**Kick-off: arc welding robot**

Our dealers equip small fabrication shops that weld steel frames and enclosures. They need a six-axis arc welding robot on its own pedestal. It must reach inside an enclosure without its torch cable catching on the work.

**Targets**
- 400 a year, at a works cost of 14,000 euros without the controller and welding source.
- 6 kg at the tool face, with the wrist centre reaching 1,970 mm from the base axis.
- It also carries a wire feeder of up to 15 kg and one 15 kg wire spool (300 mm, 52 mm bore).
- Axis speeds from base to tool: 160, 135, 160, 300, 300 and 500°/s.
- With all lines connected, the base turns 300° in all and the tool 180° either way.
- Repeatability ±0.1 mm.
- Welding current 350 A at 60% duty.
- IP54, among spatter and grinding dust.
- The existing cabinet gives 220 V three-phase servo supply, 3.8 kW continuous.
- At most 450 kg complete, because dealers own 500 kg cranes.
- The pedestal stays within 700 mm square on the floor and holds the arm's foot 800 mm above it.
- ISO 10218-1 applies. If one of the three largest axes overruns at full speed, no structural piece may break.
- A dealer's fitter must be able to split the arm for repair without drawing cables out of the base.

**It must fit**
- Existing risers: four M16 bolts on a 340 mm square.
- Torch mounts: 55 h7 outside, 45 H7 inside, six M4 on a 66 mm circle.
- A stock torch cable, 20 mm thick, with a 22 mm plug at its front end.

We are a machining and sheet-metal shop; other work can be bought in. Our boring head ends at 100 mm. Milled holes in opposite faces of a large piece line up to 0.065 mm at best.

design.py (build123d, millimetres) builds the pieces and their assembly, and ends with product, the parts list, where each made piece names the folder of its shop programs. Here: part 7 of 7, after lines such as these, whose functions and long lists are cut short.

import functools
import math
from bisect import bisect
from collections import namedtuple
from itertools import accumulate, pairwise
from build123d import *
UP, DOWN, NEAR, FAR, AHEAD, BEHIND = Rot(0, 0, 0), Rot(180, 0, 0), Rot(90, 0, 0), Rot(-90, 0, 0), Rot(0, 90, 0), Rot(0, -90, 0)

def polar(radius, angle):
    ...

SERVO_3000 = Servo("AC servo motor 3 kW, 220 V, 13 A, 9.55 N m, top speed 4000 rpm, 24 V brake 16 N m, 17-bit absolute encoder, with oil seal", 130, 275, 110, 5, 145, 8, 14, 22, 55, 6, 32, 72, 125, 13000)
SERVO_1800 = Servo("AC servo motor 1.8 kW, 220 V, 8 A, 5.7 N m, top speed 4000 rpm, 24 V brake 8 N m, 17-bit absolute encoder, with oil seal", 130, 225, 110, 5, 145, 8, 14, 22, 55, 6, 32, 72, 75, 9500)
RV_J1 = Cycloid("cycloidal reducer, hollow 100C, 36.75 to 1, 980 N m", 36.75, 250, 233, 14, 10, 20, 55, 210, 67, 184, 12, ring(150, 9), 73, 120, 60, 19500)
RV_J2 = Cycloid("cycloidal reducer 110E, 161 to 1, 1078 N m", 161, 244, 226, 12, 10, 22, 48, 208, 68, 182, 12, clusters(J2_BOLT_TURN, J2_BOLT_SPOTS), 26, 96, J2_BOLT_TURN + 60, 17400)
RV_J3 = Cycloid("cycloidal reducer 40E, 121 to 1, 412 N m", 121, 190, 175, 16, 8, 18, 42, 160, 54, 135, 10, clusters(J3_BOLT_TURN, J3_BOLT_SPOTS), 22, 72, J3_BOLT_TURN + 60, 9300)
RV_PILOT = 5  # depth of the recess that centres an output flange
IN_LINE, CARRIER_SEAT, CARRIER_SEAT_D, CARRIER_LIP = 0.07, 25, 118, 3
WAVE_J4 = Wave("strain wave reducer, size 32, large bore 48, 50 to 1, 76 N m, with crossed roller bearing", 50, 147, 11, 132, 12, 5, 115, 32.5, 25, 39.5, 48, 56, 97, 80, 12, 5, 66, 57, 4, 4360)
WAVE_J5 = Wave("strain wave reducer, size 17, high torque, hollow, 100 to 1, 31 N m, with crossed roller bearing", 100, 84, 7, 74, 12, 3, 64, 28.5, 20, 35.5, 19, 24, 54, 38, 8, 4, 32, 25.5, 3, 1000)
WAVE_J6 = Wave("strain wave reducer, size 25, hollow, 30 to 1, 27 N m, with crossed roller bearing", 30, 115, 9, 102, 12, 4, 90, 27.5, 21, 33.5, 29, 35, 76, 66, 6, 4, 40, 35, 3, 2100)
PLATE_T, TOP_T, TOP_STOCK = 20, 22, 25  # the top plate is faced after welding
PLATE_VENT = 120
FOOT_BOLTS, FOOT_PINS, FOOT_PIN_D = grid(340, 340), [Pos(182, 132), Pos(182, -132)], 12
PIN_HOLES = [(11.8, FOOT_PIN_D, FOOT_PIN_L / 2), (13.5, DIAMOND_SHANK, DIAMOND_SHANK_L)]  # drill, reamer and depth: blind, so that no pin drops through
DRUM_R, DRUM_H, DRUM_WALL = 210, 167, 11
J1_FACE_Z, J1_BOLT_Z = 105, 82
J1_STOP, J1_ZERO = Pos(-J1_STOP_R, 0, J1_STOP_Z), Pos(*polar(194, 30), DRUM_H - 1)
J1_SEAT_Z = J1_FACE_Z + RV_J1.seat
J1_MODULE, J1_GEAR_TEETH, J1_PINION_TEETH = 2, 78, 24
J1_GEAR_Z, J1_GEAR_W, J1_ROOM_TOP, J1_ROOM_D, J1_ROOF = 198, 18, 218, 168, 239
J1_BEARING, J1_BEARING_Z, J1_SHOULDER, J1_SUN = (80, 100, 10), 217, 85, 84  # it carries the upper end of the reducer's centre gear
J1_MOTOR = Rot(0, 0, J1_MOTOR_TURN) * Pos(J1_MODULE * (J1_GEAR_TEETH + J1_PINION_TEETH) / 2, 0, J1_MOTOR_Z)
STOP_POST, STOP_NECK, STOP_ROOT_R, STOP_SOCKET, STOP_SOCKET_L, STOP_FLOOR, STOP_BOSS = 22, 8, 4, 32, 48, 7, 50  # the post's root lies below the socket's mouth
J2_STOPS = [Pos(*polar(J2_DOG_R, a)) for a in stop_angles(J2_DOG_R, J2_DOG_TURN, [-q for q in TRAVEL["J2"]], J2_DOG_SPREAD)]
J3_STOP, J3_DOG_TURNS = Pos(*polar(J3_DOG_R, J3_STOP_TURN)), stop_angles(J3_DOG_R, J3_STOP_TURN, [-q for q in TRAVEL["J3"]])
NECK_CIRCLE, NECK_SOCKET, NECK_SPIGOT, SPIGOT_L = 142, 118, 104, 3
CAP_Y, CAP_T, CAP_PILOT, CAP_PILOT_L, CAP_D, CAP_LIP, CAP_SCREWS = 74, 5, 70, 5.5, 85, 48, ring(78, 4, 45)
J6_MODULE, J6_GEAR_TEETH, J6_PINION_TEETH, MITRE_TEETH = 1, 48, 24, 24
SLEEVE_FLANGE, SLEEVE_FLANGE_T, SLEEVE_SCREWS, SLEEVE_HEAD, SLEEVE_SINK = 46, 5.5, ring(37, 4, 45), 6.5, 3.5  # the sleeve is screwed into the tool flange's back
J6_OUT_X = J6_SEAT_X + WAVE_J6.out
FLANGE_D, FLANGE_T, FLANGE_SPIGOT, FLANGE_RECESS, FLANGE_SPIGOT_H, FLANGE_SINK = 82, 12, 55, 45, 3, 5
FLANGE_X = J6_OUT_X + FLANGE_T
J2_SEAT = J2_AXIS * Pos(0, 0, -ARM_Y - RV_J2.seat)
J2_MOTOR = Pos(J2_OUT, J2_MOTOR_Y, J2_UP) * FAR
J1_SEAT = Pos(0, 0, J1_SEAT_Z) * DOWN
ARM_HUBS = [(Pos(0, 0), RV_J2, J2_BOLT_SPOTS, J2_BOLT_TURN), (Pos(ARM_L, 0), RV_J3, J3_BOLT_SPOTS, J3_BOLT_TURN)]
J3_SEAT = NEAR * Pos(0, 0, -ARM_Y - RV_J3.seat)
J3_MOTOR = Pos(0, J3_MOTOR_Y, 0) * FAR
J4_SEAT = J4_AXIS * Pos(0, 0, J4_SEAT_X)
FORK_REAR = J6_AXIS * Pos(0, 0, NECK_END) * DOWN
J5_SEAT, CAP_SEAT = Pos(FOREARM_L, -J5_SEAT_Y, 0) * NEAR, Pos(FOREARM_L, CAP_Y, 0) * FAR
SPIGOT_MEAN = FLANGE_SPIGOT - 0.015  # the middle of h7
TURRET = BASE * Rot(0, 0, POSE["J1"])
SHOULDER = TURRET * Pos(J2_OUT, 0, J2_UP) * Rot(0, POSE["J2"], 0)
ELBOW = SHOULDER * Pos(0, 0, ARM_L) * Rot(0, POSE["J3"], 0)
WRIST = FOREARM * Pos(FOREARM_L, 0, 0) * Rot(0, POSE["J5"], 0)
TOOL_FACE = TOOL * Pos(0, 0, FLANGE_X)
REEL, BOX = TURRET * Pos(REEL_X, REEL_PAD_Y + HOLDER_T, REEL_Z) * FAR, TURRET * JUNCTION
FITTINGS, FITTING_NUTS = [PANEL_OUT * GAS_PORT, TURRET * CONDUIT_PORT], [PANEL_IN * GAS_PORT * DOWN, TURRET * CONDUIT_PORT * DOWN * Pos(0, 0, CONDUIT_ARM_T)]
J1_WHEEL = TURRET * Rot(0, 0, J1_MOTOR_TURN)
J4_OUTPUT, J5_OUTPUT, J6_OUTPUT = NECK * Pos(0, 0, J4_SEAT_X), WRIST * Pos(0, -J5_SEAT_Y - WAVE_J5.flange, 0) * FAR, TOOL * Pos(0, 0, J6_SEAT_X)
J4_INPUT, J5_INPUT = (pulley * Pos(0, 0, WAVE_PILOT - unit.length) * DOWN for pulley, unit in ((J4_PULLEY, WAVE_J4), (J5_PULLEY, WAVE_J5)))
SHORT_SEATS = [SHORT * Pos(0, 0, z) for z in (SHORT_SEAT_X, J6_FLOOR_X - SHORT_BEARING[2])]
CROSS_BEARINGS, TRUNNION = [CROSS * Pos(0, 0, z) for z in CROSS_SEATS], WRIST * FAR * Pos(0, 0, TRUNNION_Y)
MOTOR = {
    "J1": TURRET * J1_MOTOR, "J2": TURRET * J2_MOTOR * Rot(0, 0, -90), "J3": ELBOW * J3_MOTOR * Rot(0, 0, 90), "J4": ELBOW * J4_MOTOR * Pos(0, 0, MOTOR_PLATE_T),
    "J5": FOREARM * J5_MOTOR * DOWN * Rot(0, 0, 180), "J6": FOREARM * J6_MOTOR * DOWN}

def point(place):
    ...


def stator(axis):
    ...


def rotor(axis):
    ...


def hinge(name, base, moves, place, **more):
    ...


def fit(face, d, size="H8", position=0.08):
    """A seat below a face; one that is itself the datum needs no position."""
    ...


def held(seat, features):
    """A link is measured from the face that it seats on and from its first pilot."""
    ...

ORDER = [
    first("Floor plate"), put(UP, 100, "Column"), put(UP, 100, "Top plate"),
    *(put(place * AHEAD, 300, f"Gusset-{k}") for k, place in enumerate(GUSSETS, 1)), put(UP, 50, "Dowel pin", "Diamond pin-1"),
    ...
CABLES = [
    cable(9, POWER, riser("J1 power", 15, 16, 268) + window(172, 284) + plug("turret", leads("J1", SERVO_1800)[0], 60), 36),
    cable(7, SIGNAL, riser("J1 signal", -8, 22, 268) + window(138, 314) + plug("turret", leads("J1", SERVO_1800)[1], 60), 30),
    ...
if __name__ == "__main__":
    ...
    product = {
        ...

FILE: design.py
        "joints": [
            hinge("J1", "base", "turret", TURRET * Pos(0, 0, J1_SEAT_Z)),
            hinge("J2", "turret", "lower arm", SHOULDER * FAR),
            hinge("J3", "lower arm", "elbow", ELBOW * FAR),
            hinge("J4", "elbow", "forearm", J4_OUTPUT),
            hinge("J5", "forearm", "wrist", WRIST * FAR),
            hinge("J6", "wrist", "flange", J6_OUTPUT),
            *(hinge(f"{axis} rotor", link, f"{axis} rotor", MOTOR[axis]) for axis, link in (("J1", "turret"), ("J2", "turret"), ("J3", "elbow"), ("J4", "elbow"), ("J5", "forearm"), ("J6", "forearm"))),
            hinge("J1 input", "turret", "J1 input", J1_WHEEL * Pos(0, 0, J1_GEAR_Z)),
            hinge("J4 input", "elbow", "J4 input", J4_INPUT),
            hinge("J5 input", "forearm", "J5 input", J5_INPUT),
            hinge("J6 input", "wrist", "J6 input", J6_OUTPUT),
            hinge("pinion shaft", "wrist", "pinion shaft", SHORT_SEATS[0]),
            hinge("cross shaft", "wrist", "cross shaft", CROSS_BEARINGS[0]),
            hinge("reel", "turret", "reel", REEL, holds_by=["Reel hub-1", "Reel spindle-1"])],
        "couples": [
            {"follows": "J1 input", "drive": "J1", "ratio": RV_J1.ratio, "between": ["J1 input gear-1", "J1 reducer carrier-1"], "unit": True},
            {"follows": "J1 rotor", "drive": "J1 input", "ratio": -J1_GEAR_TEETH / J1_PINION_TEETH, "between": ["J1 pinion-1", "J1 gear-1"]},
            {"follows": "J2 rotor", "drive": "J2", "ratio": RV_J2.ratio, "between": ["J2 input gear-1", "J2 crankshaft-1"], "unit": True},
            {"follows": "J3 rotor", "drive": "J3", "ratio": -RV_J3.ratio, "between": ["J3 input gear-1", "J3 crankshaft-1"], "unit": True},
            *({"follows": f"{axis} input", "drive": axis, "ratio": -unit.ratio, "between": [f"{axis} wave generator-1", f"{axis} flexspline-1"], "unit": True}
              for axis, unit in (("J4", WAVE_J4), ("J5", WAVE_J5), ("J6", WAVE_J6))),
            {"follows": "J4 rotor", "drive": "J4 input", "between": ["J4 motor pulley-1", "J4 pulley-1"], "belt": "J4 belt-1"},
            {"follows": "J5 rotor", "drive": "J5 input", "between": ["Wrist pulley-1", "J5 pulley-1"], "belt": "J5 belt-1"},
            {"follows": "pinion shaft", "drive": "J6 input", "ratio": -J6_GEAR_TEETH / J6_PINION_TEETH, "between": ["Pinion shaft-1", "J6 gear-1"]},
            {"follows": "cross shaft", "drive": "pinion shaft", "ratio": -1, "between": ["Mitre gear-2", "Mitre gear-1"]},
            {"follows": "J6 rotor", "drive": "cross shaft", "between": ["Wrist pulley-2", "Wrist pulley-3"], "belt": "J6 belt-1"}],
        "drives": [
            {"joint": axis, "by": [stator(axis)[0], rotor(axis)], "rated": rated, "peak": peak, "speed": speed, "brake": True, **({"with": "J5"} if axis == "J6" else {})}
            for axis, rated, peak, speed in (("J1", 540, 1620, 160), ("J2", 1078, 2690, 135), ("J3", 412, 1029, 160), ("J4", 62, 186, 300), ("J5", 31, 70, 300), ("J6", 24, 50, 500))],
        "tools": [{"on": "Tool flange-1", "at": point(TOOL_FACE), "payload_kg": 6}],
        "tolerances": {
            "Base": held(Pos(*polar(DRUM_R - 5, 90)), [fit(Pos(0, 0, J1_FACE_Z + RV_PILOT), RV_J1.output), fit(J1_STOP, STOP_SOCKET, position=0.2), *(fit(pin * DOWN, FOOT_PIN_D, "H7", 0.06) for pin in FOOT_PINS)]),
            "Turret": held(J2_SEAT * Pos(RV_J2.body / 2 + 3, 0), [
                fit(J2_SEAT, RV_J2.body, "H7", position=None), fit(J2_MOTOR, SERVO_3000.pilot, "H7", IN_LINE), fit(J1_SEAT, RV_J1.body, "H7"), fit(Pos(0, 0, J1_BEARING_Z + 2) * DOWN, J1_BEARING[1]),
                fit(J1_MOTOR, SERVO_1800.pilot, "H7"), *(fit(J2_SEAT * stop, STOP_SOCKET, position=0.2) for stop in J2_STOPS)]),
            "Lower arm": held(Pos(RV_J2.output / 2 - 3, 0), [fit(hub * Pos(0, 0, RV_PILOT), unit.output, position=0.15) for hub, unit, *_ in ARM_HUBS]),
            "Elbow housing": held(J3_SEAT * Pos(RV_J3.body / 2 + 2, 0), [
                fit(J3_SEAT, RV_J3.body, "H7", position=None), fit(J3_MOTOR, SERVO_1800.pilot, "H7", IN_LINE), fit(J4_SEAT, WAVE_J4.body), fit(J3_SEAT * J3_STOP, STOP_SOCKET, position=0.2)]),
            "Top plate": {"general": "ISO 2768-mK", "features": [
                {"at": [PLATE_VENT, 0, TOP_T], "place": 0.05, "ra": 3.2}, *({"at": point(pin * Pos(0, 0, TOP_T - 5)), "d": d, "position": 0.1} for pin, (_, d, _) in zip(FOOT_PINS, PIN_HOLES))]},
            "Tool flange": {"general": "ISO 2768-mK", "features": [{"at": [0, 0, z], "d": d, "size": size} for z, d, size in (
                (J6_OUT_X + 3, SLEEVE_FLANGE, "H7"), (FLANGE_X + 1, FLANGE_RECESS, "H7"), (FLANGE_X + 1, SPIGOT_MEAN, "js7"))]},
            "Fork": {"general": "ISO 2768-mK", "features": [{"at": point(seat * Pos(0, 0, -2)), "d": d, "size": "H8", "ra": 1.6} for seat, d in ((FORK_REAR, NECK_SPIGOT), (CAP_SEAT, CAP_PILOT), (J5_SEAT, WAVE_J5.body))]}},
        "cables": CABLES,
        "order": ORDER,
        "show": [
            {"move": {"J1": 40, "J2": -25, "J3": -20, "J4": 60, "J5": -40, "J6": 150}, "seconds": 1.4},
            {"move": {"J1": -12, "J2": 4, "J3": -22, "J4": -25, "J5": 10, "J6": -80}, "seconds": 1.4},
            {"move": {"J1": 0, "J2": -3, "J3": -14, "J4": 0, "J5": 17, "J6": 0}, "seconds": 0.8},
            {"move": {"J2": 8, "J3": 9, "J5": -17, "reel": 60}, "seconds": 2, "steady": True},
            {"move": {"J2": 0, "J3": 0, "J5": 0}, "seconds": 0.6}],
        "stands": False,
        "mounted": ["Floor plate-1"],
        "spec": {"grams": 368000, "volts": 220, "watts": 3800, "ip": 54,
                 "flows": [{"of": "argon", "bar": 4, "in": point(FITTINGS[0] * Pos(0, 0, 22)), "out": point(FITTINGS[0] * Pos(0, 0, -20)), "bore": 4}]},
    }
